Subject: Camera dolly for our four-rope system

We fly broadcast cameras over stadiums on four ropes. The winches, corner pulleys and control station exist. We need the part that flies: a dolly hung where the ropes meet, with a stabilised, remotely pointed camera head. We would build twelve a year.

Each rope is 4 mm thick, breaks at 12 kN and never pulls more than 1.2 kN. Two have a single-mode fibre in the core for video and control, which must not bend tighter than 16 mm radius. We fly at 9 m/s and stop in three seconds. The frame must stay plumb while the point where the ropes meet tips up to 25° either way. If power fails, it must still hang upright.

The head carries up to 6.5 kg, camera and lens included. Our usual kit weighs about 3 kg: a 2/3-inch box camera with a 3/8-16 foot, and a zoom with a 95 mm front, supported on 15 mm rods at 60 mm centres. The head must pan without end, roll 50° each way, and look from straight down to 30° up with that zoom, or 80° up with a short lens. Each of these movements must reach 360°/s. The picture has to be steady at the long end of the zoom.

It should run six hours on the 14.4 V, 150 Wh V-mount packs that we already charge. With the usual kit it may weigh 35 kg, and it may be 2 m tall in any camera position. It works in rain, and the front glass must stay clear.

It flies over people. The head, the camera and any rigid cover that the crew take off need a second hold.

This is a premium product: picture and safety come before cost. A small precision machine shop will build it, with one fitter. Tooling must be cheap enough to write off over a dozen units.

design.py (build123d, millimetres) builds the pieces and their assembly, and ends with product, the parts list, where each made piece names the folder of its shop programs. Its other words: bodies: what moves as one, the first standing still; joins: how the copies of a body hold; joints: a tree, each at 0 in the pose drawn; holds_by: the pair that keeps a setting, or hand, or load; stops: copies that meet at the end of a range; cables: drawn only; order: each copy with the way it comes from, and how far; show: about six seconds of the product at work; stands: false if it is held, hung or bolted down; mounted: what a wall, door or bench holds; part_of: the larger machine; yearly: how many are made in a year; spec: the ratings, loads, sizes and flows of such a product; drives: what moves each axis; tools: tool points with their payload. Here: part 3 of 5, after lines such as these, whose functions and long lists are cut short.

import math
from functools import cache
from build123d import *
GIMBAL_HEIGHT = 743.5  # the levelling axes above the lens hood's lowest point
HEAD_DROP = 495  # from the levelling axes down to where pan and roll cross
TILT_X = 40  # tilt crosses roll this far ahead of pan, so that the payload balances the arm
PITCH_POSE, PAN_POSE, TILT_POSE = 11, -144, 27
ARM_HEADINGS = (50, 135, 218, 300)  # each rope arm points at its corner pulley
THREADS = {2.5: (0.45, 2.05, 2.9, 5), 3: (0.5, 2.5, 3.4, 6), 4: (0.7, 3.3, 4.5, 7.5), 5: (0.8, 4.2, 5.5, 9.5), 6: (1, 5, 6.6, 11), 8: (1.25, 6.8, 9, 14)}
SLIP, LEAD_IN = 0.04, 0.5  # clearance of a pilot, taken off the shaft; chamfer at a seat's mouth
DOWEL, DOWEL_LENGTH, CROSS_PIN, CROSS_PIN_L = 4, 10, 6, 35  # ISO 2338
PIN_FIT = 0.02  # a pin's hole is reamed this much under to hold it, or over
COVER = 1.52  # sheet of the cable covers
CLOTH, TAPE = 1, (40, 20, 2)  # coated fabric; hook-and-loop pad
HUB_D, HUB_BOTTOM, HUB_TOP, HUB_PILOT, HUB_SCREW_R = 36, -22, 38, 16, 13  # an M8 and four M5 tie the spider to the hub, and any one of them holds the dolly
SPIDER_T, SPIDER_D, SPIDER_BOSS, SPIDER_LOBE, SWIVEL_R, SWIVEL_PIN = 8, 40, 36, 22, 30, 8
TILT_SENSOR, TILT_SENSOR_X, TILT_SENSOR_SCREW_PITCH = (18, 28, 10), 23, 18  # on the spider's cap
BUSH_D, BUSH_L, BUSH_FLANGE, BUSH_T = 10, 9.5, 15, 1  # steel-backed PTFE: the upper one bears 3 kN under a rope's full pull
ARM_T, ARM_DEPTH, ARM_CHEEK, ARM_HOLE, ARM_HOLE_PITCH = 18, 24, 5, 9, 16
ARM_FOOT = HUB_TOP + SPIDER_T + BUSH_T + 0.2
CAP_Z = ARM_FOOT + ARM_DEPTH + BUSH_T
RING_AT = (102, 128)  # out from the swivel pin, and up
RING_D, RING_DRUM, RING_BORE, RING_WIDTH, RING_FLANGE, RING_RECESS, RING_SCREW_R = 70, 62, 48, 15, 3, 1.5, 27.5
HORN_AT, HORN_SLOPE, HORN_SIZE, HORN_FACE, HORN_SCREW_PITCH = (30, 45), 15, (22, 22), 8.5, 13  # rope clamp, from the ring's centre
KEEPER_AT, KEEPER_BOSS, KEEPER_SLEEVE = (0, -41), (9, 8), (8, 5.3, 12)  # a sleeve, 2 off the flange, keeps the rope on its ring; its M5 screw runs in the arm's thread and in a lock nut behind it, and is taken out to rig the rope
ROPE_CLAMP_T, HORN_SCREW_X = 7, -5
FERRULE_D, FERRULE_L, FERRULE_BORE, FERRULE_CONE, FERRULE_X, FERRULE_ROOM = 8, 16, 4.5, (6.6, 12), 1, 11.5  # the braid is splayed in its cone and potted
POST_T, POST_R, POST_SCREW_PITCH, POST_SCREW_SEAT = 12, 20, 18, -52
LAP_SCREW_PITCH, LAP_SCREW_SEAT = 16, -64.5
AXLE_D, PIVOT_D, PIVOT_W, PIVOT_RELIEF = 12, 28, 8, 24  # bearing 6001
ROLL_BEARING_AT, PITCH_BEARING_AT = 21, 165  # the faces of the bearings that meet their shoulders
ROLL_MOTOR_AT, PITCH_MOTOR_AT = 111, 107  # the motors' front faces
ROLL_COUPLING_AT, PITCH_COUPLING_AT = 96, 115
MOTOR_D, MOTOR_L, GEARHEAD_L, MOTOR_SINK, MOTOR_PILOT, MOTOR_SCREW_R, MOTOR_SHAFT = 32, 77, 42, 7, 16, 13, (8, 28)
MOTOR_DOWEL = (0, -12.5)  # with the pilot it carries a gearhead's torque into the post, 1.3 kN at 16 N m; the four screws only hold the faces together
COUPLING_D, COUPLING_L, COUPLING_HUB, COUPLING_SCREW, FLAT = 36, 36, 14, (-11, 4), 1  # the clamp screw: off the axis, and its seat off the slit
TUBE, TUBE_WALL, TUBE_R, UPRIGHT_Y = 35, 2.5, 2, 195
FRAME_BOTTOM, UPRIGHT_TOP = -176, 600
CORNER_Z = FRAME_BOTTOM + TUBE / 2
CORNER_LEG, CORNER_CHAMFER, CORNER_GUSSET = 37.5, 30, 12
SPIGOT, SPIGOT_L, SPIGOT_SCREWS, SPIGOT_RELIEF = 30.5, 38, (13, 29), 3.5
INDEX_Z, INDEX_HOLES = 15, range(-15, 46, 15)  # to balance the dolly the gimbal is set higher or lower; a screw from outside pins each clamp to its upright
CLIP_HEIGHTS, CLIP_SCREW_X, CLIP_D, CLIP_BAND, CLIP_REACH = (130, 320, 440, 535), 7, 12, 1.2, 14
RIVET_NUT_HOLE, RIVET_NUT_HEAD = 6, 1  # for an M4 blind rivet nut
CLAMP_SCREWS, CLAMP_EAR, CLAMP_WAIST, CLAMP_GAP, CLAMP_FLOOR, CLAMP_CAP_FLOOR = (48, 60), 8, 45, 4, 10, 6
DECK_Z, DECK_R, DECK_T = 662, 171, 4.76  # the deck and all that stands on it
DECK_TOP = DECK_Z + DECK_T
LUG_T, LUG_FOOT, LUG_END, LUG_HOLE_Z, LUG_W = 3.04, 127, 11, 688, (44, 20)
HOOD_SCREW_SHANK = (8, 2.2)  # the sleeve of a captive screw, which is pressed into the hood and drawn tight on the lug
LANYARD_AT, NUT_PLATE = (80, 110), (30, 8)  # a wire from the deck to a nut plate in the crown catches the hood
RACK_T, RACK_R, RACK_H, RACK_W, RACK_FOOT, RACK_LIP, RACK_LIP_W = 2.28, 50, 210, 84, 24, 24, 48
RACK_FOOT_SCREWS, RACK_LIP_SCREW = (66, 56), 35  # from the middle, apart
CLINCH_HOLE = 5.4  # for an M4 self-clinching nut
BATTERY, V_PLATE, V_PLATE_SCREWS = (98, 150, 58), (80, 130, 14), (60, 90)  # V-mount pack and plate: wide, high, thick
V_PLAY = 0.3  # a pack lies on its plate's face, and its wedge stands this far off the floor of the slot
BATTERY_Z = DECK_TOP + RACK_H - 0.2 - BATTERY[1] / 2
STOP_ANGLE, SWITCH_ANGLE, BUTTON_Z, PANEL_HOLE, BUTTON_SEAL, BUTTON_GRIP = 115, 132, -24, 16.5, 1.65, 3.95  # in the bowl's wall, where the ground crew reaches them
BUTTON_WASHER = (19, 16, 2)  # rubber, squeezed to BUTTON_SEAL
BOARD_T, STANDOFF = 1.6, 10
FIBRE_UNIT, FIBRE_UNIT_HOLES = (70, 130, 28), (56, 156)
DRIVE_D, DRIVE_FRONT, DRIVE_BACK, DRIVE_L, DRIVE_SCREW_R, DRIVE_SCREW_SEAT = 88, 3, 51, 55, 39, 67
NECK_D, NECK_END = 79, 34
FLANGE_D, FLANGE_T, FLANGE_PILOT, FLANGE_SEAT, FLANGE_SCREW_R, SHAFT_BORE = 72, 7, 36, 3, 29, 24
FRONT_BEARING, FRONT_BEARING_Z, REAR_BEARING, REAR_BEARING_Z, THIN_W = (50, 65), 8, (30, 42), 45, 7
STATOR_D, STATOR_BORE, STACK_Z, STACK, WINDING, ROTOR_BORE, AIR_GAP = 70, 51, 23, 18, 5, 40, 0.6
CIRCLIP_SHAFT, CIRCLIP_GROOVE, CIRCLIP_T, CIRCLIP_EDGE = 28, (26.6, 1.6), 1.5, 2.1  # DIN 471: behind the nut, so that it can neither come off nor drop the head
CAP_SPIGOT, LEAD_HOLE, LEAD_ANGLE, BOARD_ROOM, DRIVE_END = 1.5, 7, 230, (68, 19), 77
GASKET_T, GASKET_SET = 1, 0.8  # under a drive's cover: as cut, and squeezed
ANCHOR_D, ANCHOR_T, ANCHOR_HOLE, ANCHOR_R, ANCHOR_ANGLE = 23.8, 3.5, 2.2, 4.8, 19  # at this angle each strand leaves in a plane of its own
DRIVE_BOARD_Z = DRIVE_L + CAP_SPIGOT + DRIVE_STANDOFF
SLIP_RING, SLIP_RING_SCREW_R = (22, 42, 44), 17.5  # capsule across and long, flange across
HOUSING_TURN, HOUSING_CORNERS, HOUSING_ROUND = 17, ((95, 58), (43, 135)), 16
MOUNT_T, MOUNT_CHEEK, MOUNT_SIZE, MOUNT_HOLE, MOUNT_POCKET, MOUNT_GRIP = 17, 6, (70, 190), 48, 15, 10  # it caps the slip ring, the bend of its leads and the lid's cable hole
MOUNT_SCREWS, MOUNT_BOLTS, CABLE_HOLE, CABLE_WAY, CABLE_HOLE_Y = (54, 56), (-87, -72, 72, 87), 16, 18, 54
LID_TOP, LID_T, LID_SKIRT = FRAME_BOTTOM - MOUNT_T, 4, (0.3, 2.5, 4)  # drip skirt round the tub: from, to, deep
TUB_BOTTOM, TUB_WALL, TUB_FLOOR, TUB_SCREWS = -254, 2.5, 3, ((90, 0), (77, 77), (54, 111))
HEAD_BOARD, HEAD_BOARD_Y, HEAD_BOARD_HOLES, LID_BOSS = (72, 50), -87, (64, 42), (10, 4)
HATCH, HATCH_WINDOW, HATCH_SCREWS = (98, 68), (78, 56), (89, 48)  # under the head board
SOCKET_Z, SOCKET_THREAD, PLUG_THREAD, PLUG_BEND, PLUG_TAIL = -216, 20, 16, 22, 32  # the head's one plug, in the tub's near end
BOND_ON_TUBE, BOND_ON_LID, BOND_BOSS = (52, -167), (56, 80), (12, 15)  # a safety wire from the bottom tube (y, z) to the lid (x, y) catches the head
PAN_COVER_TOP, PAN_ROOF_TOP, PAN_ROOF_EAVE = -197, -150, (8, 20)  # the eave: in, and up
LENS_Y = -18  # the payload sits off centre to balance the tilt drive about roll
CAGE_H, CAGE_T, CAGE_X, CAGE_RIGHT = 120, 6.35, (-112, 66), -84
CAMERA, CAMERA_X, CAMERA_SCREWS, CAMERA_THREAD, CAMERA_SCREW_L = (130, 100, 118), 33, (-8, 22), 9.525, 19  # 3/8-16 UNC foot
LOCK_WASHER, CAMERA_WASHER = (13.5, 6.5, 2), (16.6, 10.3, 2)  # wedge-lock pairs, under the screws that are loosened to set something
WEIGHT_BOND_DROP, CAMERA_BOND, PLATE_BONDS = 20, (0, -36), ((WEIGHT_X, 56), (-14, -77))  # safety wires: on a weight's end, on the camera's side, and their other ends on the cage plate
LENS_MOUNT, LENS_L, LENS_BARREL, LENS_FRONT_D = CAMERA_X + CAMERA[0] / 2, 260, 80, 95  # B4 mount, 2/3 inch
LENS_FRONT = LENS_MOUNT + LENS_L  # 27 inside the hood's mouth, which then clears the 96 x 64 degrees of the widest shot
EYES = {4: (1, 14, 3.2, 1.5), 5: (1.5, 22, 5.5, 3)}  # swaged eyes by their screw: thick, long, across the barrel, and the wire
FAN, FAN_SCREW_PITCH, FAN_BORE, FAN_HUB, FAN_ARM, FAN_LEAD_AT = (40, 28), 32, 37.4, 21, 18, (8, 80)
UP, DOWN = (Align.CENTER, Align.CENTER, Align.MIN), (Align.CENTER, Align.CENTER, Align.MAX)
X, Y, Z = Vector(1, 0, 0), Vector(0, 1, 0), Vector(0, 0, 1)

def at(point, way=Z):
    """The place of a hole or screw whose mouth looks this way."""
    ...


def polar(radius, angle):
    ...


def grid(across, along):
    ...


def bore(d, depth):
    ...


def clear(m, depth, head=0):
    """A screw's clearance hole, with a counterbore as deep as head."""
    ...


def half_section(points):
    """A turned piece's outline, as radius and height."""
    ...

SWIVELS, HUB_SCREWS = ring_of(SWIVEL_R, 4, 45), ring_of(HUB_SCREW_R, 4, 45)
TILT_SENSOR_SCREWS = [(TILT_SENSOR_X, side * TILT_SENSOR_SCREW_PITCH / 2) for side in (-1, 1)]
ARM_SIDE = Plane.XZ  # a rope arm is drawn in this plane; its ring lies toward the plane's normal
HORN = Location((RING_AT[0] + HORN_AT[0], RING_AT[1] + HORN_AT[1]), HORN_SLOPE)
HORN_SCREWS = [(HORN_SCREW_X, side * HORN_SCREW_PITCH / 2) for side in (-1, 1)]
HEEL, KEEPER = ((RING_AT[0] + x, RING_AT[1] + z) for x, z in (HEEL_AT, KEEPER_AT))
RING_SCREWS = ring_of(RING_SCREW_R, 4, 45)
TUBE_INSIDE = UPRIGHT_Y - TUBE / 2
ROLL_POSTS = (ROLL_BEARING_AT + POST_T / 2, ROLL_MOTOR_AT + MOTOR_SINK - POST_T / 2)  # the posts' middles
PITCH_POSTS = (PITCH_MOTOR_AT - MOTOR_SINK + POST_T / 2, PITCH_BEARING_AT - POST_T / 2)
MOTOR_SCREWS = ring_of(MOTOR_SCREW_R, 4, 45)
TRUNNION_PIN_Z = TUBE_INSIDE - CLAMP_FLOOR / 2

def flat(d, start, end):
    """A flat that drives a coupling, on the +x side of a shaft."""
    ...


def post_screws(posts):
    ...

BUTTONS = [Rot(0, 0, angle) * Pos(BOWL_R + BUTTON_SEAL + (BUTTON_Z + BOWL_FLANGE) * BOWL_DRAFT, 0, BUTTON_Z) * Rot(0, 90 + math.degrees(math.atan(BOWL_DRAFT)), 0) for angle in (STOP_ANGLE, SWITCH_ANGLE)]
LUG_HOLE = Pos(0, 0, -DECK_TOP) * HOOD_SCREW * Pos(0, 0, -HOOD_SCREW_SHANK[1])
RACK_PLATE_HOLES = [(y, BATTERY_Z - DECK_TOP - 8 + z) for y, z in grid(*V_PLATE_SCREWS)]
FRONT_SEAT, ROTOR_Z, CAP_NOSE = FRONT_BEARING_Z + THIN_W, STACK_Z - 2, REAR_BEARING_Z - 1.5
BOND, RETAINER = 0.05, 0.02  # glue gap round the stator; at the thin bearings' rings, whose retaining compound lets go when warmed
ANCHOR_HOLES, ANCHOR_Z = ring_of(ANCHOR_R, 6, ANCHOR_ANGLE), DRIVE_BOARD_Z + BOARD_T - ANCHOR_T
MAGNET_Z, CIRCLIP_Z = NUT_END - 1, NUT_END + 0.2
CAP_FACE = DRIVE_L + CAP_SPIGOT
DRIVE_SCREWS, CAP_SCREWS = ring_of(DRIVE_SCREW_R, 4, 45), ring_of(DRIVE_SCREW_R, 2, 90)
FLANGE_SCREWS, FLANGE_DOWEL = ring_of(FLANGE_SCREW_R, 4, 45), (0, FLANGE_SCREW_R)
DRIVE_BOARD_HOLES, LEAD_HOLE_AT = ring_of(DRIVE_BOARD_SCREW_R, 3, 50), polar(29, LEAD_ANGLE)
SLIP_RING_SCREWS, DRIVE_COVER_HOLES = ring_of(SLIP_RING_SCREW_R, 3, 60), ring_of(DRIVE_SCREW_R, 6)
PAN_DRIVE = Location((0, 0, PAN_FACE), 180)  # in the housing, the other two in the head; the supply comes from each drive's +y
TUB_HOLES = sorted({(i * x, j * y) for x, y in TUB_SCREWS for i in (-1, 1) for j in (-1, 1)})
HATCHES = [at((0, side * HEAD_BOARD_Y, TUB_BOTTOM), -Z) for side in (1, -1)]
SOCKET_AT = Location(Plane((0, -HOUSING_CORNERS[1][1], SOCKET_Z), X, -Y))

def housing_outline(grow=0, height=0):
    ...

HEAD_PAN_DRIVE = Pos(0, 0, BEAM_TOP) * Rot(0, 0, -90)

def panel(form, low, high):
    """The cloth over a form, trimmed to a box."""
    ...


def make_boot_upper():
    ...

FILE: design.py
def make_boot_lower():
    with BuildPart() as boot:
        add(make_boot_upper())
        mirror(about=Plane.XY, mode=Mode.REPLACE)
    return boot.part


PAN_COVER_FLOOR, PAN_COVER_EASE = TUB_BOTTOM - COVER - TAPE[2] - CLOTH, (3.5, 9)  # it stands off the housing by this, below and above


@cache
def pan_cover_form(wall):
    low, high = PAN_COVER_EASE
    with BuildPart() as form:
        loft([housing_outline(low - wall, PAN_COVER_FLOOR + wall), housing_outline(high - wall, PAN_COVER_TOP)], ruled=True)
        fillet(form.edges().group_by(Axis.Z)[0], 7 - wall)
        extrude(housing_outline(high - wall, PAN_COVER_TOP), 10)
        with Locations((0, 0, PAN_COVER_FLOOR + 5)):
            Cylinder(NECK_D / 2 + 3 - wall, 18, align=DOWN)  # cuff round the pan drive
    return form.part


def make_pan_cover():
    with BuildPart() as cover:
        add(panel(pan_cover_form, (-200, -200, PAN_COVER_FLOOR - 3), (200, 200, PAN_COVER_TOP)))
        with Locations(SOCKET_AT):
            Cylinder(SOCKET_THREAD / 2 + 1, PLUG_BEND, align=UP, mode=Mode.SUBTRACT)
    return cover.part


@cache
def pan_roof_form(wall):
    """A tent from the pan cover's rim up to the bottom tube, drawn square to the frame."""
    rim = PAN_COVER_EASE[1] - wall
    with BuildPart() as form:
        extrude(housing_outline(rim, PAN_COVER_TOP - 10), 10)
        crown = housing_outline(rim).face().scale(0.2).moved(Pos(0, 0, PAN_ROOF_TOP - wall))
        loft([housing_outline(rim, PAN_COVER_TOP), housing_outline(rim - PAN_ROOF_EAVE[0] + wall / 4, PAN_COVER_TOP + PAN_ROOF_EAVE[1] - 0.8 * wall), crown], ruled=True)
    return form.part.rotate(Axis.Z, HOUSING_TURN)


def make_pan_roof():
    return panel(pan_roof_form, (TUBE / 2 + 1, -200, PAN_COVER_TOP), (200, 200, 0))


# Bought parts
KEYS = {2.5: 2, 3: 2.5, 4: 3, 5: 4, 6: 5, 8: 6}
NUT_PANEL, STOP_TABS = 2, (8.8, 13.32)  # the panel that the buttons' nuts are drawn for; pitch of the solder tabs
STANDOFFS = {2.5: (5, 3.5), 3: (5.5, 6)}  # across flats, depth of the thread
CAP_HEADS = {2.5: 4.5, 3: 5.5, 4: 7, 5: 8.5, 6: 10, 8: 13}


def socket(across, top, depth):
    with BuildSketch(Plane.XY.offset(top)) as key:
        RegularPolygon(across / 2, 6, major_radius=False)
    extrude(key.sketch, -depth, mode=Mode.SUBTRACT)


@cache
def make_screw(standard, m, length):
    """ISO 4762 cap, ISO 7380 button, ISO 10642 countersunk and ISO 4026 set screws."""
    r = m / 2
    head, top, key = {"ISO4762": ([(r, 0), (CAP_HEADS[m] / 2, 0), (CAP_HEADS[m] / 2, m, m / 10)], m, KEYS[m]),
                      "ISO7380": ([(r, 0), (0.95 * m, 0), (0.95 * m, 0.08 * m), (0.72 * m, 0.36 * m), (0.38 * m, 0.55 * m)], 0.55 * m, 0.62 * m),
                      "ISO10642": ([(r, -0.62 * m), (1.12 * m, 0)], 0, 0.62 * m),
                      "ISO4026": ([(r, 0)], 0, 0.5 * m)}[standard]
    with BuildPart() as screw:
        revolve(half_section([(0, -length), (r, -length, 0.12 * m), *head, (0, top)]), Axis.Z)
        socket(key, top, 0.4 * m)
    return screw.part


@cache
def make_tapping_screw(d, length):
    with BuildPart() as screw:
        revolve(half_section([(0, -length), (0.1 * d, -length), (d / 2, 0.8 * d - length), (d / 2, 0), (0.94 * d, 0), (0.94 * d, 0.8 * d, 0.3 * d), (0, 0.8 * d)]), Axis.Z)
        with Locations((0, 0, 0.8 * d)), PolarLocations(0, 2, angular_range=180):
            Box(d, 0.2 * d, 0.8 * d, mode=Mode.SUBTRACT)
    return screw.part


@cache
def make_ring(outside, inside, height):
    """Any plain ring or pin that stands on z = 0."""
    with BuildPart() as ring:
        revolve(half_section([(inside / 2, 0), (outside / 2, 0, 0.3), (outside / 2, height, 0.3), (inside / 2, height)]), Axis.Z)
    return ring.part


def make_insert():
    with BuildPart() as insert:
        Cylinder(2.5, 6, align=DOWN)
        bore(4, 6)
    return insert.part


def make_clinch_nut():
    with BuildPart() as nut:
        Cylinder(7.9 / 2, 2, align=UP)
        Cylinder(CLINCH_HOLE / 2, 0.9, align=DOWN)
        Hole(2)
    return nut.part


def make_rivet_nut():
    with BuildPart() as nut:
        Cylinder(4.5, RIVET_NUT_HEAD, align=UP)
        Cylinder(RIVET_NUT_HOLE / 2, 10, align=DOWN)
        with Locations((0, 0, RIVET_NUT_HEAD)):
            bore(4.7, 6.5)
            bore(4, 11)
    return nut.part


def make_camera_screw():
    with BuildPart() as screw:
        Cylinder(9, 4, align=UP)
        Cylinder(CAMERA_THREAD / 2, CAMERA_SCREW_L, align=DOWN)
        socket(4.76, 4, 3)
    return screw.part


def make_thumb_screw():
    with BuildPart() as screw:
        revolve(half_section([(0, -8), (2, -8, 0.4), (2, 0), (4, 0), (4, 6), (8, 6, 0.4), (8, 9.5, 0.4), (0, 9.5)]), Axis.Z)
        with Locations((0, 0, 8)), PolarLocations(8, 24):
            Box(0.8, 0.8, 4, rotation=(0, 0, 45), mode=Mode.SUBTRACT)
    return screw.part

def make_hood_screw():
    """A knurled screw, captive in its sleeve; the two are drawn as one"""
    d, shank = HOOD_SCREW_SHANK
    with BuildPart() as screw:
        revolve(half_section([(0, -shank - 7), (2, -shank - 7, 0.4), (2, -shank), (d / 2, -shank, 0.2), (d / 2, 0), (5.5, 0), (5.5, 3), (8, 3, 0.4), (8, 6.5, 0.4), (0, 6.5)]), Axis.Z)
        with Locations((0, 0, 5)), PolarLocations(8, 24):
            Box(0.8, 0.8, 4, rotation=(0, 0, 45), mode=Mode.SUBTRACT)
    return screw.part


LOCK_NUTS = {4: (7, 3.2, 5), 5: (8, 4.7, 6.2)}  # ISO 10511: across flats, the hexagon's height, and the whole


@cache
def make_lock_nut(m):
    across, hexagon, height = LOCK_NUTS[m]
    with BuildPart() as nut:
        with BuildSketch():
            RegularPolygon(across / 2, 6, major_radius=False)
        extrude(amount=hexagon)
        revolve(half_section([(0, hexagon), (0.47 * across, hexagon), (0.47 * across, height, 0.5), (0, height)]), Axis.Z)
        with Locations((0, 0, height)):
            bore(m, height)
    return nut.part


def make_nut_plate():
    """z = 0 is the face that is glued on."""
    d, height = NUT_PLATE
    with BuildPart() as plate:
        Cylinder(d / 2, 1.2, align=UP)
        Cylinder(4, height, align=UP)
        with Locations((0, 0, height)):
            bore(4, height - 1.2)
    return plate.part


@cache
def make_standoff(m, length):
    pitch, across, depth = THREADS[m][0], *STANDOFFS[m]
    with BuildPart() as standoff:
        Cylinder(0.59 * across, length, align=UP)
        chamfer(standoff.edges().filter_by(GeomType.CIRCLE), 0.08 * across)
        with BuildSketch():
            RegularPolygon(across / 2, 6, major_radius=False, rotation=30)
        extrude(amount=length, mode=Mode.INTERSECT)
        with Locations((0, 0, length)):
            bore(m, depth)
        Cylinder(m / 2 - 0.65 * pitch, 1.5 * pitch, align=DOWN)
        with Locations((0, 0, -1.5 * pitch)):
            Cylinder(m / 2, 6 - 1.5 * pitch, align=DOWN)
        chamfer(standoff.edges().group_by(Axis.Z)[0], 0.6 * pitch)
    return standoff.part


def make_e_clip():
    with BuildPart() as clip:
        Cylinder(6, 0.7, align=UP)
        Cylinder(3, 0.7, align=UP, mode=Mode.SUBTRACT)
        with Locations((4, 0, 0)):
            Box(8, 5.3, 0.7, align=UP, mode=Mode.SUBTRACT)
    return clip.part


def make_circlip():
    inner, lug, back, gap = CIRCLIP_GROOVE[0] / 2, (4, 4.7), 3.2, 4.2
    across = (gap + lug[0]) / 2
    with BuildPart() as clip:
        with BuildSketch():
            with Locations((0, 0.2 * back)):
                Circle(inner + 0.8 * back)
            with Locations((0, -inner)):
                Rectangle(gap + 2 * lug[0], inner)
            Circle(inner + lug[1], mode=Mode.INTERSECT)
            Circle(inner, mode=Mode.SUBTRACT)
            with Locations((0, -inner)):
                Rectangle(gap, inner, mode=Mode.SUBTRACT)
            with Locations((-across, -inner - 2.2), (across, -inner - 2.2)):
                Circle(1, mode=Mode.SUBTRACT)
        extrude(amount=CIRCLIP_T)
    return clip.part


def make_bush():
    with BuildPart() as bush:
        revolve(half_section([(SWIVEL_PIN / 2, BUSH_T - BUSH_L), (BUSH_D / 2, BUSH_T - BUSH_L, 0.5), (BUSH_D / 2, 0), (BUSH_FLANGE / 2, 0), (BUSH_FLANGE / 2, BUSH_T), (SWIVEL_PIN / 2, BUSH_T, 0.3)]), Axis.Z)
    return bush.part


def make_pivot_inner():
    with BuildPart() as ring:
        revolve(half_section([(AXLE_D / 2, 0, 0.3), (8.5, 0), (8.5, PIVOT_W), (AXLE_D / 2, PIVOT_W, 0.3)]), Axis.Z)
    return ring.part


def make_pivot_outer():
    with BuildPart() as ring:
        revolve(half_section([(8.6, 0.5), (11.5, 0.5), (11.5, 0), (PIVOT_D / 2, 0, 0.3), (PIVOT_D / 2, PIVOT_W, 0.3), (11.5, PIVOT_W), (11.5, PIVOT_W - 0.5), (8.6, PIVOT_W - 0.5)]), Axis.Z)
    return ring.part


@cache
def make_thin_ring(inside, outside, outer):
    pitch, ball = (inside + outside) / 4, (outside - inside) / 4
    low, high = (pitch + 0.3 * ball, outside / 2) if outer else (inside / 2, pitch - 0.3 * ball)
    with BuildPart() as ring:
        revolve(half_section([(low, 0, 0.3), (high, 0, 0.3), (high, THIN_W, 0.3), (low, THIN_W, 0.3)]), Axis.Z)
        with Locations((0, 0, THIN_W / 2)):
            Torus(pitch, 0.52 * ball, mode=Mode.SUBTRACT)
        for z in (0.4, THIN_W - 1) if outer else ():  # the two lip seals
            revolve(half_section([(pitch - 0.3 * ball + 0.05, z), (low, z), (low, z + 0.6), (pitch - 0.3 * ball + 0.05, z + 0.6)]), Axis.Z)
    return ring.part


@cache
def make_thin_balls(inside, outside):
    pitch, ball = (inside + outside) / 4, (outside - inside) / 4
    with BuildPart() as balls:
        with Locations((0, 0, THIN_W / 2 + 0.2 * ball)):
            Cylinder(pitch + 0.17 * ball, 0.8 * ball)
            Cylinder(pitch - 0.17 * ball, 0.8 * ball, mode=Mode.SUBTRACT)
        with Locations((0, 0, THIN_W / 2)), PolarLocations(pitch, 16):
            Sphere(ball / 2)
    return balls.part


def make_gear_motor():
    r = MOTOR_D / 2
    with BuildPart() as case:
        revolve(half_section([(0, -MOTOR_L), (r, -MOTOR_L, 1), (r, 10 - MOTOR_L, 0.3), (r - 0.5, 10 - MOTOR_L), (r - 0.5, -GEARHEAD_L), (r, -GEARHEAD_L, 0.3), (r, 0, 0.5), ((MOTOR_PILOT - SLIP) / 2, 0), ((MOTOR_PILOT - SLIP) / 2, 2, 0.3), (0, 2)]), Axis.Z)
        with Locations((0, 0, 2)):
            bore(MOTOR_SHAFT[0] + 0.06, 12)
        with Locations(*MOTOR_SCREWS):
            bore(3, 6)
        with Locations(MOTOR_DOWEL):
            bore(DOWEL + PIN_FIT, 6)  # the gearhead is ordered with this pin hole
    return case.part


def make_gear_motor_shaft():
    d, length = MOTOR_SHAFT
    with BuildPart() as shaft:
        revolve(half_section([(0, -10), (d / 2, -10), (d / 2, length, LEAD_IN), (0, length)]), Axis.Z)
        flat(d, 6, length)
    return shaft.part


COUPLING_SCREWS = ((COUPLING_HUB / 2, MOTOR_SHAFT[0]), (COUPLING_L - COUPLING_HUB / 2, AXLE_D))  # along it, and the shaft there


def make_coupling():
    """Two slit hubs and the preloaded star between their claws, drawn as one"""
    r, far, (screw_x, screw_seat) = COUPLING_D / 2, COUPLING_L - COUPLING_HUB, COUPLING_SCREW
    with BuildPart() as coupling:
        revolve(half_section([(MOTOR_SHAFT[0] / 2 + 0.01, 0, LEAD_IN), (r, 0, 1.5), (r, COUPLING_L, 1.5), (AXLE_D / 2 + 0.01, COUPLING_L, LEAD_IN), (AXLE_D / 2 + 0.01, far), (r - 10, far),
                              (r - 10, COUPLING_HUB), (MOTOR_SHAFT[0] / 2 + 0.01, COUPLING_HUB)]), Axis.Z)
        with Locations((0, 0, COUPLING_L / 2)), PolarLocations(r, 8, 22.5):
            Box(2, 5, far - COUPLING_HUB, mode=Mode.SUBTRACT)  # the star's arms lie back from the claws
        for z, d in COUPLING_SCREWS:
            with Locations((d / 2 + 0.02, 0, z)):
                Box(2 * FLAT, d, COUPLING_HUB - 2 * LEAD_IN)  # a flat in the bore backs up the clamp
            with Locations((-r / 2, 0, z)):
                Box(r, 1, COUPLING_HUB, mode=Mode.SUBTRACT)  # slit
            with Locations(at((screw_x, r, z), Y)):
                clear(5, r, r - screw_seat)
                bore(5, COUPLING_D)
    return coupling.part


def make_tilt_sensor():
    high = TILT_SENSOR[2]
    with BuildPart() as case:
        with BuildSketch():
            RectangleRounded(*TILT_SENSOR[:2], 3)
        extrude(amount=high)
        with Locations((0, 0, high)):
            Cylinder(3.5, 6, align=UP)  # cable gland
            with GridLocations(0, TILT_SENSOR_SCREW_PITCH, 1, 2):
                clear(3, high)
    return case.part


def make_stator():
    with BuildPart() as stack:
        add(make_ring(STATOR_D, STATOR_BORE, STACK))
        with PolarLocations(STATOR_BORE / 2, 18):
            Box(2.4, 1.2, STACK, align=UP, mode=Mode.SUBTRACT)
    return stack.part


def make_windings():
    outer, inner = STATOR_D / 2 - 2.2, STATOR_BORE / 2 + 1.3
    with BuildPart() as windings:
        for face, end in ((0, -WINDING), (STACK, STACK + WINDING)):
            revolve(half_section([(inner, face), (outer, face), (outer, end, 1.5), (inner, end, 1.5)]), Axis.Z)
    return windings.part


def make_rotor():
    with BuildPart() as rotor:
        revolve(half_section([(ROTOR_BORE / 2, 0, 0.3), (STATOR_BORE / 2 - AIR_GAP, 0), (STATOR_BORE / 2 - AIR_GAP, STACK + 4), (ROTOR_BORE / 2, STACK + 4, 0.3)]), Axis.Z)
        with PolarLocations(STATOR_BORE / 2 - AIR_GAP, 20):
            Box(5, 0.5, STACK + 4, align=UP, mode=Mode.SUBTRACT)
    return rotor.part


def make_slip_ring():
    d, length, flange = SLIP_RING
    with BuildPart() as capsule:
        Cylinder(flange / 2, 2.5, align=UP)
        Cylinder(d / 2, length, align=DOWN)
        with Locations(at((0, 0, -length), -Z)):
            bore(8.1, 10)
        with Locations(*[(x, y, 2.5) for x, y in SLIP_RING_SCREWS]):
            clear(3, 2.5)
    return capsule.part


def make_slip_ring_rotor():
    d, length, _ = SLIP_RING
    with BuildPart() as rotor:
        revolve(half_section([(0, 10 - length), (4, 10 - length), (4, -length - 2), (d / 2, -length - 2, 0.5), (d / 2, -length - 8, 0.5), (0, -length - 8)]), Axis.Z)
    return rotor.part


def make_slip_ring_bush():
    with BuildPart() as bush:
        revolve(half_section([(SLIP_RING[0] / 2 - 0.25, 0), (SHAFT_BORE / 2 + 0.25, 0, 0.3), (SHAFT_BORE / 2 + 0.25, 5, 0.3), (SLIP_RING[0] / 2 - 0.25, 5)]), Axis.Z)
    return bush.part


def v_wedge(play):
    with BuildSketch(Plane.XZ.offset(20)) as wedge:
        Polygon((-15 - play, 0), (15 + play, 0), (20 + play, -5 - play), (-20 - play, -5 - play), align=None)
    return wedge.sketch


V_PLATE_HOLES = [(x, y - 8) for x, y in grid(*V_PLATE_SCREWS)]


def make_battery_plate():
    wide, high, thick = V_PLATE
    with BuildPart() as plate:
        with BuildSketch():
            with Locations((0, -8)):
                RectangleRounded(wide, high, 6)
        extrude(amount=-thick)
        extrude(v_wedge(V_PLAY), high, dir=Y, mode=Mode.SUBTRACT)
        with Locations(*V_PLATE_HOLES):
            clear(4, thick, thick - 5)
    return plate.part


def make_battery():
    with BuildPart() as pack:
        Box(*BATTERY, align=UP)
        fillet(pack.edges().filter_by(Axis.Z), 8)
        chamfer(pack.edges().group_by(Axis.Z)[-1], 4)
        extrude(v_wedge(0), 60, dir=Y)
    return pack.part


def make_fibre_unit():
    wide, long, high = FIBRE_UNIT
    with BuildPart() as unit:
        Box(wide, FIBRE_UNIT_HOLES[1] + 12, 2, align=UP)
        Box(wide, long, high, align=UP)
        with Locations(*[at((x, side * long / 2, 16), Y * side) for x in (-14, 0, 14) for side in (-1, 1)]):
            Cylinder(5, 14, align=UP)  # fibre, video and supply sockets
        with Locations(*[(x, y, 2) for x, y in grid(*FIBRE_UNIT_HOLES)]):
            clear(3, 2)
    return unit.part


def make_stop_button():
    with BuildPart() as body:
        Cylinder(10, 5, align=UP)
        fillet(body.edges().group_by(Axis.Z)[-1], 1.2)
        Cylinder(8, 9.5, align=DOWN)
        with Locations((0, 0, 5)):
            bore(13.42, 5)
    return body.part


def make_stop_head():
    with BuildPart() as head:
        with Locations((0, 0, 27)):
            Cylinder(15, 14, align=DOWN)
        fillet(head.edges().group_by(Axis.Z)[-1], 7)
        fillet(head.edges().group_by(Axis.Z)[0], 1.5)
        with Locations((0, 0, 4.2)):
            Cylinder(6.56, 20, align=UP)
        with BuildSketch(Plane.XY.offset(27)):  # arrows that show the way to turn
            for angle in (0, 120, 240):
                SlotArc(CenterArc((0, 0), 5.7, angle, 60), 1.05)
                with Locations(Location(polar(5.7, angle), angle + 30)):
                    RegularPolygon(2.1, 3)
        extrude(amount=-0.7, mode=Mode.SUBTRACT)
    return head.part


def make_stop_nut():
    with BuildPart() as nut, Locations((0, 0, -NUT_PANEL)):
        Cylinder(10, 4, align=DOWN)
        with PolarLocations(10, 12):
            bore(2, 4)
        bore(16, 4)
    return nut.part


def make_stop_contacts():
    with BuildPart() as contacts:
        with Locations((0, 0, -9.5)):
            Box(20, 20, 6, align=DOWN)
        fillet(contacts.edges().filter_by(Axis.Z), 2)
        with Locations((0, 0, -15.5)), GridLocations(8.8, 0, 2, 1):
            Box(8.5, 17.8, 12.5, align=DOWN)
        with Locations((0, 0, -28)), GridLocations(*STOP_TABS, 2, 2):
            Box(2.8, 0.5, 6, align=DOWN)
    return contacts.part


def make_main_switch():
    with BuildPart() as body:
        Cylinder(9, 2, align=UP)
        chamfer(body.edges().sort_by(Axis.Z)[-1], 0.8)
        Cylinder(8, 15, align=DOWN)
        Cylinder(7, 26, align=DOWN)
        with Locations((0, 0, -26)), GridLocations(4, 0, 3, 1):
            Box(0.5, 2.8, 7, align=DOWN)
            with Locations(Location((0, 0, -5), (0, 90, 0))):
                Cylinder(0.6, 1, mode=Mode.SUBTRACT)
        with Locations((0, 0, 2)):
            bore(12.2, 5.1)
    return body.part


def make_switch_button():
    with BuildPart() as button:
        with Locations((0, 0, -0.5)):
            Cylinder(6, 2.8, align=UP)
        fillet(button.edges().sort_by(Axis.Z)[-1], 0.25)
    return button.part


def make_switch_nut():
    with BuildPart() as nut:
        with BuildSketch(Plane.XY.offset(-NUT_PANEL)):
            RegularPolygon(9, 6, major_radius=False)
            Circle(8.04, mode=Mode.SUBTRACT)
        extrude(amount=-3)
    return nut.part


def make_p_clip():
    r, b, high, leg, end = (CLIP_D + CLIP_BAND) / 2, 1.6, CLIP_D / 2 + CLIP_BAND, 2, CLIP_REACH + 5
    fall = math.asin((high - leg - b) / (r + b))
    with BuildPart() as band:
        with BuildLine(Plane.XZ) as path:
            Line((end, CLIP_BAND / 2), (0, CLIP_BAND / 2))
            CenterArc((0, high), r, -90, -270 - math.degrees(fall))
            CenterArc(((r + b) * math.cos(fall), leg + b), b, 180 - math.degrees(fall), 90 + math.degrees(fall))
            Line(((r + b) * math.cos(fall), leg), (end, leg))
        with BuildSketch(Plane((end, 0, CLIP_BAND / 2), Y, -X)):
            Rectangle(10, CLIP_BAND)
        sweep(path=path.line)
        with Locations((CLIP_REACH, 0, 3)):
            bore(4.4, 3)
    return band.part


def make_blanking_plug():
    r = THREADS[6][3] / 2
    with BuildPart() as blank:
        revolve(half_section([(0, -4.5), (r - 0.5, -4.5), (r + 0.6, -TUBE_WALL), (r + 0.1, -TUBE_WALL), (r + 0.1, 0), (r + 1.5, 0), (r + 1.5, 1.5, 1), (0, 1.5)]), Axis.Z)
    return blank.part


def make_head_socket():
    r = SOCKET_THREAD / 2
    with BuildPart() as body:
        revolve(half_section([(0, -12), (r, -12, 0.5), (r, 0), (r + 2, 0), (r + 2, 3, 0.5), (PLUG_THREAD / 2, 3), (PLUG_THREAD / 2, -7), (0, -7)]), Axis.Z)
    return body.part


def make_socket_nut():
    with BuildPart() as nut:
        with BuildSketch(Plane.XY.offset(-TUB_WALL)):
            RegularPolygon(12, 6, major_radius=False)
            Circle(SOCKET_THREAD / 2, mode=Mode.SUBTRACT)
        extrude(amount=-3)
    return nut.part


def make_head_plug():
    """Elbow and coupling ring, drawn as one"""
    with BuildPart() as elbow:
        revolve(half_section([(0, -5), (PLUG_THREAD / 2, -5, 0.5), (PLUG_THREAD / 2, 3), (10, 3), (10, 13, 0.5), (9, 13), (9, PLUG_BEND + 9, 2), (0, PLUG_BEND + 9)]), Axis.Z)
        with Locations(at((0, 0, PLUG_BEND), Y)):
            Cylinder(7, PLUG_TAIL, align=UP)
    return elbow.part


def make_fibre_plug():
    """Plug and socket are drawn about the face where they meet."""
    with BuildPart() as body:
        revolve(half_section([(1, -22), (2.5, -22), (4, -12), (5, -12), (5, 0, 0.5), (3, 0), (3, 6, 0.5), (1, 6)]), Axis.Z)
    return body.part


def make_fibre_socket():
    with BuildPart() as body:
        revolve(half_section([(3.02, 0), (5, 0, 0.5), (5, 12), (4, 12), (2.5, 22), (1, 22), (1, 6), (3.02, 6)]), Axis.Z)
    return body.part


def make_lead_sleeve():
    with BuildPart() as sleeve:
        Cylinder(LEAD_HOLE / 2 - BOND, CAP_FACE - DRIVE_BACK + 2, align=UP)
        Hole(LEAD_HOLE / 2 - 0.5)
    return sleeve.part


def make_tape():
    with BuildPart() as pad:
        Box(*TAPE, align=UP)
    return pad.part


@cache
def make_wire_eye(m):
    thick, long, barrel, _ = EYES[m]
    with BuildPart() as eye:
        with BuildSketch():
            Circle(m)
            Rectangle(2 * m, barrel, align=(Align.MIN, Align.CENTER))
        extrude(amount=thick)
        with Locations(at((long, 0, barrel / 2 + 0.1), X)):
            Cylinder(barrel / 2, long - 1.5 * m, align=DOWN)  # swaged on the wire
        Cylinder(m / 2 + 0.15, thick, align=UP, mode=Mode.SUBTRACT)
    return eye.part


def make_cord_lock():
    with BuildPart() as lock:
        revolve(half_section([(0, -13), (7, -13, 2), (7, 6, 0.5), (5, 6), (5, 9), (7, 9, 0.5), (7, 13, 2), (0, 13)]), Axis.Z)
        Cylinder(2, 14, rotation=(0, 90, 0), mode=Mode.SUBTRACT)
    return lock.part


def make_camera():
    """Camera and lens are drawn about the lens axis, in their place along it."""
    long, wide, high = CAMERA
    with BuildPart() as camera:
        with Locations((CAMERA_X, 0, -CAGE_H / 2)):
            Box(long, wide, high, align=UP)
        chamfer(camera.edges().filter_by(Axis.X), 5)
        with Locations(*[at((x, 0, -CAGE_H / 2), -Z) for x in CAMERA_SCREWS]):
            bore(CAMERA_THREAD, 12)
        with Locations(*[at((CAMERA_X - long / 2, y, 0), -X) for y in (-30, -10, 10, 30)]):
            Cylinder(6, 16, align=UP)  # video, genlock, control and supply plugs
        with Locations(at((CAMERA_BOND[0], -wide / 2, CAMERA_BOND[1]), -Y)):
            bore(5, 8)  # accessory thread
        with Locations((CAMERA_X, -wide / 2, 0)), GridLocations(12, 0, 7, 1):
            Box(4, 3, 60, mode=Mode.SUBTRACT)  # vents
    return camera.part


def make_lens():
    steps = [(LENS_MOUNT + along, r) for along, r in ((0, 32), (18, 36), (54, 34), (70, 38), (112, 36), (122, LENS_BARREL / 2), (178, 42), (222, LENS_FRONT_D / 2), (LENS_L, 0))]
    outline = [p for (z, r), (z1, _) in zip(steps, steps[1:]) for p in ((r, z), (r, z1))]
    retainer = [(r, LENS_FRONT - depth) for r, depth in ((43, 4), (36, 4), (36, 7), (38, 7), (38, 9))]  # holds the front element by its rim
    with BuildPart() as lens:
        revolve(half_section([(0, LENS_MOUNT), *outline, (43, LENS_FRONT), *retainer, (0, LENS_FRONT - 9)]).rotate(Axis.Y, 90), Axis.X)
        with BuildSketch(Plane.YZ.offset(LENS_MOUNT + 14)):  # zoom, focus and iris drives
            with Locations((-54, -4)):
                RectangleRounded(52, 66, 16)
        extrude(amount=112)
    return lens.part


def make_lens_glass():
    with BuildPart() as glass:
        with BuildSketch():
            with BuildLine():
                Polyline((LENS_FRONT - 1, 0), (LENS_FRONT - 9, 0), (LENS_FRONT - 9, 38), (LENS_FRONT - 7, 38), (LENS_FRONT - 7, 36))
                TangentArc((LENS_FRONT - 1, 0), (LENS_FRONT - 7, 36), tangent=(0, 1))
            make_face()
        revolve(axis=Axis.X)
    return glass.part


def make_fan():
    size, thick = FAN
    with BuildPart() as frame:
        with BuildSketch():
            RectangleRounded(size, size, 0.42 * (size - FAN_SCREW_PITCH))
            Circle(FAN_BORE / 2, mode=Mode.SUBTRACT)
            with Locations(*grid(FAN_SCREW_PITCH, FAN_SCREW_PITCH)):
                Circle(1.75, mode=Mode.SUBTRACT)
        extrude(amount=thick)
        Cylinder(FAN_HUB / 2, FAN_ARM, align=UP)
        with PolarLocations(14.35, 3, -90):
            Box(9.7, 3.8, FAN_ARM, align=UP)
        with Locations((0, 1 - (FAN_HUB + size) / 2, 0.6)):
            Box(2.5, size, 1.3, mode=Mode.SUBTRACT)  # the leads' channel
    return frame.part


def make_fan_rotor():
    low, high, tip = FAN_ARM + 0.4, FAN[1] - 0.5, FAN_BORE / 2 - 0.58
    with BuildPart() as blade:
        for r, lean in ((FAN_HUB / 2 - 0.6, 48), (tip + 2, 28)):
            half = 0.47 * (high - low - 0.8) / polar(1, lean)[1]
            with BuildSketch(Plane((r, 0, (low + high) / 2), (0, *polar(1, lean)), X)):
                with BuildLine():
                    ThreePointArc((-half, 0), (0, 0.14 * half + 0.77), (half, 0))
                    ThreePointArc((half, 0), (0, 0.14 * half), (-half, 0))
                make_face()
        loft()
        with Locations((0, 0, low)):
            Cylinder(tip, high - low, align=UP, mode=Mode.INTERSECT)
    with BuildPart() as rotor:
        with Locations((0, 0, low)):
            Cylinder(FAN_HUB / 2, high - low, align=UP)
        fillet(rotor.edges().group_by(Axis.Z)[-1], 0.04 * FAN_HUB)
        with PolarLocations(0, 7):
            add(blade.part)
    return rotor.part

# Where every copy stands, which body carries it, and how it is put on
FRAME = Pos(0, 0, GIMBAL_HEIGHT)
CROSS = FRAME * Rot(0, -PITCH_POSE, 0)
SPIDER_TOP = CROSS * Pos(0, 0, CAP_Z + SPIDER_T)
HOUSING = FRAME * Rot(0, 0, HOUSING_TURN)
HEAD = FRAME * Pos(0, 0, -HEAD_DROP) * Rot(0, 0, PAN_POSE)
TILT_AXIS = HEAD * Pos(TILT_X, 0, 0)
CAGE = TILT_AXIS * Rot(0, TILT_POSE, 0) * Pos(-TILT_X, 0, 0)
LENS = CAGE * Pos(0, LENS_Y, 0)
FLIP = Rot(180, 0, 0)
ROPE_ARMS = [CROSS * Pos(x, y, 0) * Rot(0, 0, heading) for (x, y), heading in zip(SWIVELS, ARM_HEADINGS)]
SIDES = [FRAME * Rot(0, 0, turn) for turn in (0, 180)]  # the far and the near half of the frame
PLACES, PLACE_OF, BODIES, JOINS = {}, {}, {"junction": []}, []
SCREW_NAMES = {"ISO4762": "Cap screw", "ISO7380": "Button screw", "ISO10642": "Countersunk screw", "ISO4026": "Set screw"}
SCREW_SIZES = {}


def fit(piece, body, *places):
    """Notes copies of a piece on a body, and gives their names."""
    names = []
    for place in places:
        PLACES.setdefault(piece, []).append(place)
        names.append(f"{piece}-{len(PLACES[piece])}")
        PLACE_OF[names[-1]] = place
    BODIES.setdefault(body, []).extend(names)
    return names


def spot(place, point=(0, 0, 0)):
    return [round(v, 4) for v in (place * Pos(point)).position]


def way(place, vector=Z):
    return [round(b - a, 6) for a, b in zip(place.position, (place * Pos(vector)).position)]


def put(names, place, vector, travel):
    return [{"put": names, "from": way(place, vector), "travel": travel}]


def each(names, vector, travel):
    """Steps for copies that come along an axis of their own."""
    ways = {}
    for name in names:
        ways.setdefault(tuple(way(PLACE_OF[name], vector)), []).append(name)
    return [{"put": some, "from": list(toward), "travel": travel} for toward, some in ways.items()]


def screws(standard, m, length, body, places, reach=8):
    piece = f"{SCREW_NAMES[standard]} M{m}x{length}"
    SCREW_SIZES[piece] = f"{standard} M{m}x{length}"
    return each(fit(piece, body, *places), Z, length + reach)


def group(name, steps, place, vector, travel):
    return [{"group": name, "steps": steps}, *put([f"@{name}"], place, vector, travel)]


def join(kind, names, *others):
    JOINS.extend([name, other, kind] for name in names for other in others)
    return names


def dowels(body, holder, places):
    return pressed("Dowel", body, holder, [p * Pos(0, 0, -DOWEL_LENGTH / 2) for p in places], DOWEL_LENGTH + 2)


def pressed(piece, body, holder, places, travel):
    return each(join("press", fit(piece, body, *places), *holder), Z, travel)


def glued(piece, body, holder, places, travel):
    return each(join("glue", fit(piece, body, *places), *holder), Z, travel)


def locked(m, length, body, places):
    """Button screws on wedge-lock washers; a place is on the face that they clamp."""
    return [*each(fit("Lock washer", body, *places), Z, 8), *screws("ISO7380", m, length, body, [place * Pos(0, 0, LOCK_WASHER[2]) for place in places])]


def eye(m, length, body, place):
    """One end of a safety wire, with its screw."""
    return [*each(fit("Wire eye" if m == 4 else "Bond eye", body, place), Z, 10), *screws("ISO4762", m, length, body, [place * Pos(0, 0, EYES[m][0])])]


def upright_plane(origin, toward):
    """y up, z this way."""
    return Location(Plane(origin, Z.cross(toward), toward))


CHEEKS = [arm * ARM_SIDE.offset(ARM_CHEEK - ARM_T / 2).location for arm in ROPE_ARMS]


def rope_arm(k):
    body, arm, cheek = f"rope arm {k + 1}", ROPE_ARMS[k], CHEEKS[k]
    own = fit("Rope arm", body, arm)
    return [{"put": own},
            *pressed("Bush", body, own, [arm * Pos(0, 0, ARM_FOOT + ARM_DEPTH), arm * at((0, 0, ARM_FOOT), -Z)], 12),
            *each(fit("Rope ring", body, cheek * Pos(*RING_AT, -RING_RECESS)), Z, 25),
            *screws("ISO10642", 3, 10, body, [cheek * Pos(*RING_AT, -ARM_CHEEK) * FLIP * Pos(p) for p in RING_SCREWS])]


def rig(k):
    """On site: the rope's turns are laid on the ring from the side and its ferrule in the anvil; then the clamp and the keeper go on."""
    body, anvil = f"rope arm {k + 1}", ROPE_ARMS[k] * ARM_SIDE.offset(HORN_FACE).location * HORN
    keeper = CHEEKS[k] * Pos(*KEEPER, KEEPER_BOSS[1])
    return [*put(fit("Rope ferrule", body, anvil * at((FERRULE_X, 0, 0), X)), anvil, Z, 15), *each(fit("Rope clamp", body, anvil), Z, 15),
            *screws("ISO4762", 4, 14, body, [anvil * Pos(x, y, ROPE_CLAMP_T) for x, y in HORN_SCREWS]), *each(fit("Keeper sleeve", body, keeper), Z, 22),
            *screws("ISO4762", 5, 35, body, [keeper * Pos(0, 0, KEEPER_SLEEVE[2])]), *each(fit("Lock nut M5", body, keeper * at((0, 0, -KEEPER_BOSS[1] - ARM_CHEEK), -Z)), Z, 15)]


def bearing_post(place, shaft_body):
    post = fit("Bearing post", "cross", place)
    inner = fit("Pivot bearing inner ring", shaft_body, place * Pos(0, 0, -PIVOT_W))
    outer = join("press", fit("Pivot bearing outer ring", "cross", place * Pos(0, 0, -PIVOT_W)), *post)
    return [{"put": post}, *put(inner + outer, place, Z, 12)]


def motor_post(face, rotor, shaft_body):
    post = face * Pos(0, 0, POST_T - MOTOR_SINK)
    own = fit("Motor post", "cross", post)
    return [{"put": own}, *dowels("cross", own, [face * at(MOTOR_DOWEL, -Z)]),
            *put(fit("Gear motor", "cross", face) + fit("Gear motor shaft", shaft_body, rotor), face, -Z, 45),
            *screws("ISO7380", 3, 10, "cross", [post * Pos(p) for p in MOTOR_SCREWS])]


def coupling_screw(coupling, end, body, shaft):
    """Draws one of a coupling's hubs shut on its shaft."""
    join("clamp", [coupling], shaft)
    return screws("ISO4762", 5, 16, body, [PLACE_OF[coupling] * at((*COUPLING_SCREW, COUPLING_SCREWS[end][0]), Y)])


def junction():
    hub, shaft = fit("Hub", "junction", CROSS), fit("Hub shaft", "junction", CROSS * Location(Plane((0, 0, 0), -Z, X)))
    steps = [{"put": hub}, *put(shaft, CROSS, X, 100),
             *pressed("Cross pin", "junction", hub, [CROSS * at((0, 0, HUB_BOTTOM + CROSS_PIN_L + 2), -Z)], CROSS_PIN_L + 5),
             *dowels("junction", hub, [CROSS * Pos(HUB_SCREW_R, 0, HUB_TOP - 1)]),
             *put(fit("Spider", "junction", CROSS * Pos(0, 0, HUB_TOP)), CROSS, Z, 20)]
    for k in range(4):
        steps += group(f"rope arm {k + 1}", rope_arm(k), CROSS, Z, 40)
    steps += [*put(fit("Spider cap", "junction", CROSS * Pos(0, 0, CAP_Z)), CROSS, Z, 120),
              *each(fit("Swivel pin", "junction", *[SPIDER_TOP * Pos(p) for p in SWIVELS]), Z, 120),
              *screws("ISO4762", 8, 55, "junction", [SPIDER_TOP]), *screws("ISO4762", 5, 55, "junction", [SPIDER_TOP * Pos(p) for p in HUB_SCREWS]),
              *each(fit("Tilt sensor", "junction", SPIDER_TOP * Pos(TILT_SENSOR_X, 0)), Z, 120),
              *screws("ISO7380", 3, 16, "junction", [SPIDER_TOP * Pos(x, y, TILT_SENSOR[2]) for x, y in TILT_SENSOR_SCREWS]),
              *each(fit("E-clip", "junction", *[CROSS * Rot(0, 0, 225 + 90 * k) * Pos(-SWIVEL_R, 0, HUB_TOP - 0.75) for k in range(4)]), -X, 20)]
    for k, out in enumerate((X, -X)):
        coupling, = fit("Coupling", "junction", CROSS * Location(Plane(out * ROLL_COUPLING_AT, -Z, -out)))
        steps += group(f"roll bearing {k + 1}", bearing_post(CROSS * upright_plane(out * ROLL_BEARING_AT, -out), "junction"), CROSS, out, 70)
        join("press", [f"Pivot bearing inner ring-{k + 1}"], *shaft)
        steps += [*put([coupling], CROSS, out, 30), *coupling_screw(coupling, 1, "junction", *shaft),
                  *group(f"roll motor {k + 1}", motor_post(CROSS * upright_plane(out * ROLL_MOTOR_AT, -out), CROSS * Location(Plane(out * ROLL_MOTOR_AT, -Z, -out)), "junction"), CROSS, out, 30),
                  *coupling_screw(coupling, 0, "junction", f"Gear motor shaft-{k + 1}")]
    return steps


def pitch_bearing(k, out):
    """Built on the bench, where an anvil reaches the inner ring through its post: the trunnion, pinned in its clamp block, is pressed into the bearing."""
    clamp = SIDES[k] * upright_plane((0, 0, 0), Y)
    steps, block = bearing_post(CROSS * upright_plane(out * PITCH_BEARING_AT, out), "frame"), fit("Clamp block", "frame", clamp)
    pinned = [{"put": block}, *pressed("Trunnion", "frame", [f"Pivot bearing inner ring-{k + 3}"], [clamp], 50),
              *pressed("Cross pin", "frame", block, [clamp * at((-CROSS_PIN_L / 2, 0, TRUNNION_PIN_Z), X)], CROSS_PIN_L + 15)]
    return [*steps, *group(f"clamp {k + 1}", pinned, SIDES[k], Y, 40)]


def gimbal():
    rope_side, long_bar = junction(), CROSS * Rot(0, 0, 90)
    steps = [{"put": fit("Short bar", "cross", CROSS)}, *put(fit("Long bar", "cross", long_bar), CROSS, Z, 30),
             *screws("ISO4762", 5, 20, "cross", [CROSS * at((x, y, LAP_SCREW_SEAT), -Z) for x, y in grid(LAP_SCREW_PITCH, LAP_SCREW_PITCH)])]
    couplings = fit("Coupling", "frame", *[side * upright_plane(Y * PITCH_COUPLING_AT, Y) for side in SIDES])
    for k, out in enumerate((Y, -Y)):
        steps += group(f"pitch bearing {k + 1}", pitch_bearing(k, out), CROSS, Z, 70)
        drive = motor_post(CROSS * upright_plane(out * PITCH_MOTOR_AT, out), SIDES[k] * upright_plane(Y * PITCH_MOTOR_AT, Y), "frame")
        drive += [*put([couplings[k]], CROSS, out, 30), *coupling_screw(couplings[k], 0, "frame", f"Gear motor shaft-{k + 3}")]
        # The motor is set down drawn back, and slid out until its coupling sits on the trunnion
        steps += [{"group": f"pitch motor {k + 1}", "steps": drive}, {"put": [f"@pitch motor {k + 1}"], "path": [way(CROSS, -out * (COUPLING_HUB + 2)), way(CROSS, Z * 70)]}]
    steps += screws("ISO4762", 5, 20, "cross", [long_bar * at((x, y, POST_SCREW_SEAT), -Z) for x, y in post_screws(PITCH_POSTS)])
    steps += group("junction", rope_side, CROSS, Z, 80)
    steps += screws("ISO4762", 5, 20, "cross", [CROSS * at((x, y, POST_SCREW_SEAT), -Z) for x, y in post_screws(ROLL_POSTS)])
    for k, side in enumerate(SIDES):
        clamp = PLACE_OF[f"Clamp block-{k + 1}"]
        upright = fit("Upright", "frame", side * Pos(0, UPRIGHT_Y, 0))
        nuts = join("crimp", fit("Rivet nut", "frame", *[side * at((CLIP_SCREW_X, TUBE_INSIDE, z), -Y) for z in CLIP_HEIGHTS]), *upright)
        steps += [*coupling_screw(couplings[k], 1, "frame", f"Trunnion-{k + 1}"), *group(f"upright {k + 1}", [{"put": upright}, *each(nuts, Z, 15)], side, Y, 30),
                  *each(join("clamp", fit("Clamp cap", "frame", clamp), *upright), Z, 30), *screws("ISO4762", 6, 50, "frame", [clamp * Pos(0, INDEX_Z, UPRIGHT_Y + TUBE / 2 + CLAMP_CAP_FLOOR)]),
                  *screws("ISO4762", 5, 35, "frame", [clamp * Pos(x, y, UPRIGHT_Y + TUBE / 2 + 0.5) for x, y in grid(*CLAMP_SCREWS)])]
    return steps

def direct_drive(drive, turned, fixed, moving, case="Drive housing"):
    """One of the three like drives, built on the bench: drive places its fixed half, turned its moving half. Gives the shaft and the steps."""
    def bearing(name, z):
        return fit(f"{name} inner ring", moving, turned * Pos(0, 0, z)), fit(f"{name} outer ring", fixed, drive * Pos(0, 0, z)), fit(f"{name} balls", fixed, drive * Pos(0, 0, z))

    housing, cap = fit(case, fixed, drive), fit("Drive cap", fixed, drive)
    shaft, nut = fit("Drive shaft", moving, turned), fit("Shaft nut", moving, turned)
    front, rear = bearing("Front bearing", FRONT_BEARING_Z), bearing("Rear bearing", REAR_BEARING_Z)
    join("glue", front[0], *shaft)
    join("glue", front[1], *housing)
    join("glue", rear[1], *cap)
    stator = join("glue", fit("Stator", fixed, drive * Pos(0, 0, STACK_Z)), *housing) + fit("Windings", fixed, drive * Pos(0, 0, STACK_Z))
    rotor = [{"put": shaft}, *put(sum(front, []), drive, Z, 55), *put(join("glue", fit("Rotor", moving, turned * Pos(0, 0, ROTOR_Z)), *shaft), drive, Z, 45)]
    return shaft, [{"put": housing}, *put(stator, drive, Z, 40), *group(f"{moving} rotor", rotor, drive, -Z, 65), *put(cap, drive, Z, 20),
                   *screws("ISO10642", 3, 10, fixed, [drive * Pos(x, y, DRIVE_L) for x, y in CAP_SCREWS]),
                   *glued("Lead sleeve", fixed, cap, [drive * Pos(*LEAD_HOLE_AT, DRIVE_BACK - 2)], 12),
                   *put(fit("Bearing spacer", moving, turned), drive, Z, 20), *put(sum(rear, []), drive, Z, 20), *put(nut, drive, Z, 12),
                   *put(join("snap", fit("Circlip", moving, turned * Pos(0, 0, CIRCLIP_Z + 0.05)), *shaft), drive, Z, 8),
                   *put(join("glue", fit("Encoder ring", moving, turned * Pos(0, 0, MAGNET_Z)), *nut), drive, Z, 10),
                   *each(fit("Short standoff", fixed, *[drive * Pos(x, y, CAP_FACE) for x, y in DRIVE_BOARD_HOLES]), Z, 12),
                   *put(fit("Drive board", fixed, drive * Pos(0, 0, DRIVE_BOARD_Z)), drive, Z, 10),
                   *screws("ISO4762", 2.5, 4, fixed, [drive * Pos(x, y, DRIVE_BOARD_Z + BOARD_T) for x, y in DRIVE_BOARD_HOLES]),
                   *dowels(moving, shaft, [turned * at((*FLANGE_DOWEL, 0), -Z)])]


def drive_screws(drive, body):
    return screws("ISO4762", 4, 25, body, [drive * Pos(x, y, DRIVE_SCREW_SEAT) for x, y in DRIVE_SCREWS])


def flange_screws(drive, body, grip):
    return screws("ISO4762", 4, grip + 6, body, [drive * at((x, y, -grip), -Z) for x, y in FLANGE_SCREWS])


def lead_anchors(drive, turned, fixed, moving, board, holder):
    """The ends of a shaft's coil: one in the board's hole, one in the piece on the flange."""
    return [*glued("Lead anchor", fixed, [board], [drive * Pos(0, 0, ANCHOR_Z)], 25),
            *put(join("glue", fit("Lead anchor", moving, turned * Pos(0, 0, -FLANGE_SEAT - ANCHOR_T)), *holder), turned, -Z, 30)]


def hung(piece, place, holes, thickness=BOARD_T):
    """A board or unit on four standoffs; place is on the face that carries them."""
    return [*each(fit("Standoff", "frame", *[place * Pos(p) for p in grid(*holes)]), Z, 12),
            *each(fit(piece, "frame", place * Pos(0, 0, STANDOFF)), Z, 20),
            *screws("ISO7380", 3, 6, "frame", [place * Pos(x, y, STANDOFF + thickness) for x, y in grid(*holes)])]


def cover(piece, body, place, holes):
    return [*each(fit(piece, body, place), Z, 12), *screws("ISO7380", 3, 6, body, [place * Pos(x, y, COVER) for x, y in holes])]


def drive_cover(body, place):
    return [*each(fit("Drive gasket", body, place), Z, 12), *each(fit("Drive cover", body, place * Pos(0, 0, GASKET_SET)), Z, 12),
            *screws("ISO7380", 3, 8, body, [place * Pos(x, y, GASKET_SET + COVER) for x, y in DRIVE_COVER_HOLES])]


def tape(body, holder, place):
    pad = join("glue", fit("Hook tape", body, place), *holder)
    return pad, each(pad, Z, 6)


PAN_STATOR = HOUSING * PAN_DRIVE
PAN_ROTOR = HEAD * HEAD_PAN_DRIVE
SOCKET = HOUSING * SOCKET_AT
BOND_SLOPE = 40
TUBE_EYE = FRAME * Location(Plane((TUBE / 2, *BOND_ON_TUBE), (0, *polar(1, -BOND_SLOPE)), X))
LID_EYE = FRAME * Location((*BOND_ON_LID, LID_TOP), 180)


def pan_housing():
    shaft, steps = direct_drive(PAN_STATOR, PAN_ROTOR, "frame", "pan arm")
    lid, tub, top = fit("Pan lid", "frame", HOUSING), fit("Pan tub", "frame", HOUSING), HOUSING * Pos(0, 0, LID_TOP)
    rotor = fit("Slip ring rotor", "pan arm", top)
    bush = join("press", fit("Slip ring bush", "pan arm", top * Pos(0, 0, -SLIP_RING[1] - 7.5)), *shaft, *rotor)
    hatches = [step for place in HATCHES for step in cover("Hatch", "frame", HOUSING * place, grid(*HATCH_SCREWS))]
    pads = [tape("frame", [f"Hatch-{k + 1}"], HOUSING * place * Pos(0, 0, COVER)) for k, place in enumerate(HATCHES)]
    cloth = join("sew", fit("Pan cover", "frame", HOUSING), *pads[0][0], *pads[1][0])
    return [*steps, *put(bush, top, Z, 50), *put(lid, top, Z, 30), *drive_screws(PAN_STATOR, "frame"),
            *glued("Lid bush", "frame", lid, [FRAME * Pos(0, -CABLE_HOLE_Y, LID_TOP - LID_T)], 10),
            *put(fit("Slip ring", "frame", top) + rotor, top, Z, 60),
            *screws("ISO7380", 3, 6, "frame", [top * Pos(x, y, 2.5) for x, y in SLIP_RING_SCREWS]),
            *hung("Head board", top * Pos(0, HEAD_BOARD_Y, -LID_T - LID_BOSS[1]) * FLIP, HEAD_BOARD_HOLES),
            *group("pan tub", [{"put": tub}, *each(fit("Head socket", "frame", SOCKET), Z, 20), *each(fit("Socket nut", "frame", SOCKET), -Z, 15)], top, -Z, 85), *screws("ISO7380", 3, 10, "frame", [top * Pos(p) for p in TUB_HOLES]),
            *each(join("glue", fit("Mount seal", "frame", FRAME * Pos(0, 0, LID_TOP)), *lid), Z, 10), *put(fit("Head mount", "frame", FRAME), top, Z, 20),
            *screws("ISO4762", 5, 20, "frame", [FRAME * Pos(x, y, LID_TOP + MOUNT_GRIP) for x, y in grid(*MOUNT_SCREWS)]),
            *hatches, *pads[0][1], *pads[1][1], *put(cloth, top, -Z, 85)]


def spigot_screws(place):
    return [place * at((0, s, face * TUBE / 2), Z * face) for s in SPIGOT_SCREWS for face in (-1, 1)]


def frame():
    tube = FRAME * Pos(0, 0, CORNER_Z)
    corners = [side * upright_plane((0, UPRIGHT_Y, CORNER_Z), X) for side in SIDES]
    shoulders = [side * upright_plane((0, UPRIGHT_Y, UPRIGHT_TOP), X) for side in SIDES]
    bottom = [{"put": fit("Bottom tube", "frame", tube)}, *each(fit("Corner", "frame", *corners), X, 45),
              *screws("ISO7380", 5, 12, "frame", [p for c in corners for p in spigot_screws(c * Location((-CORNER_LEG, 0), 90))]),
              *group("pan housing", pan_housing(), FRAME, -Z, 30),
              *screws("ISO4762", 6, 12, "frame", [FRAME * Pos(0, y, FRAME_BOTTOM + TUBE_WALL) for y in MOUNT_BOLTS]),
              *pressed("Blanking plug", "frame", ["Bottom tube-1"], [tube * Pos(0, y, TUBE / 2) for y in MOUNT_BOLTS], 8),
              *eye(5, 45, "frame", TUBE_EYE), *each(fit("Lock nut M5", "frame", TUBE_EYE * at((0, 0, -TUBE), -Z)), Z, 15), *eye(5, 10, "frame", LID_EYE),
              *each(join("sew", fit("Pan roof", "frame", *SIDES), "Pan cover-1"), X + Z, 60), *each(fit("Head plug", "frame", SOCKET), Z, 20)]
    return [*group("bottom", bottom, FRAME, -Z, 60), *screws("ISO7380", 5, 12, "frame", [p for c in corners for p in spigot_screws(c * Pos(0, CORNER_LEG))]),
            *each(fit("Shoulder", "frame", *shoulders), Y, 45), *screws("ISO7380", 5, 12, "frame", [p for s in shoulders for p in spigot_screws(s * Rot(0, 0, 180))])]


TOP_SIDE, UNDERSIDE = FRAME * Pos(0, 0, DECK_TOP), FRAME * Pos(0, 0, DECK_Z) * FLIP
STOP_PLACE, SWITCH_PLACE = (FRAME * Pos(0, 0, DECK_Z) * place for place in BUTTONS)
RACKS = [TOP_SIDE * Rot(0, 0, 90 * k) for k in range(4)]
PACKS = [rack * upright_plane((RACK_R + V_PLATE[2], 0, BATTERY_Z - DECK_TOP), X) for rack in RACKS]


def battery_rack(k):
    rack = fit("Battery rack", "frame", RACKS[k])
    nuts = [*pressed("Clinch nut", "frame", rack, [RACKS[k] * at((RACK_R - RACK_T, y, z), -X) for y, z in RACK_PLATE_HOLES], 6),
            *pressed("Clinch lock nut", "frame", rack, [RACKS[k] * at((RACK_LIP_SCREW, 0, RACK_H - RACK_T), -Z)], 6)]
    return group(f"rack {k + 1}", [{"put": rack}, *nuts], FRAME, Z, 20)


def hood_lug(k):
    lug = fit("Hood lug", "frame", SIDES[k] * Pos(0, 0, DECK_TOP))
    return group(f"lug {k + 1}", [{"put": lug}, *pressed("Clinch lock nut", "frame", lug, [PLACE_OF[lug[0]] * LUG_HOLE * at((0, 0, -LUG_T), -Z)], 6)], FRAME, Z, 20)


def bowl():
    inside = Pos(0, 0, NUT_PANEL - BUTTON_GRIP)
    return [{"put": fit("Bowl", "frame", FRAME * Pos(0, 0, DECK_Z))}, *each(fit("Button washer", "frame", *[place * Pos(0, 0, -BUTTON_WASHER[2]) for place in (STOP_PLACE, SWITCH_PLACE)]), Z, 10),
            *put(fit("Stop button", "frame", STOP_PLACE) + fit("Stop head", "stop head", STOP_PLACE), STOP_PLACE, Z, 45),
            *each(fit("Stop nut", "frame", STOP_PLACE * inside), -Z, 20), *each(fit("Stop contacts", "frame", STOP_PLACE), -Z, 20),
            *put(fit("Main switch", "frame", SWITCH_PLACE) + fit("Switch button", "switch button", SWITCH_PLACE), SWITCH_PLACE, Z, 45),
            *each(fit("Switch nut", "frame", SWITCH_PLACE * inside), -Z, 40)]
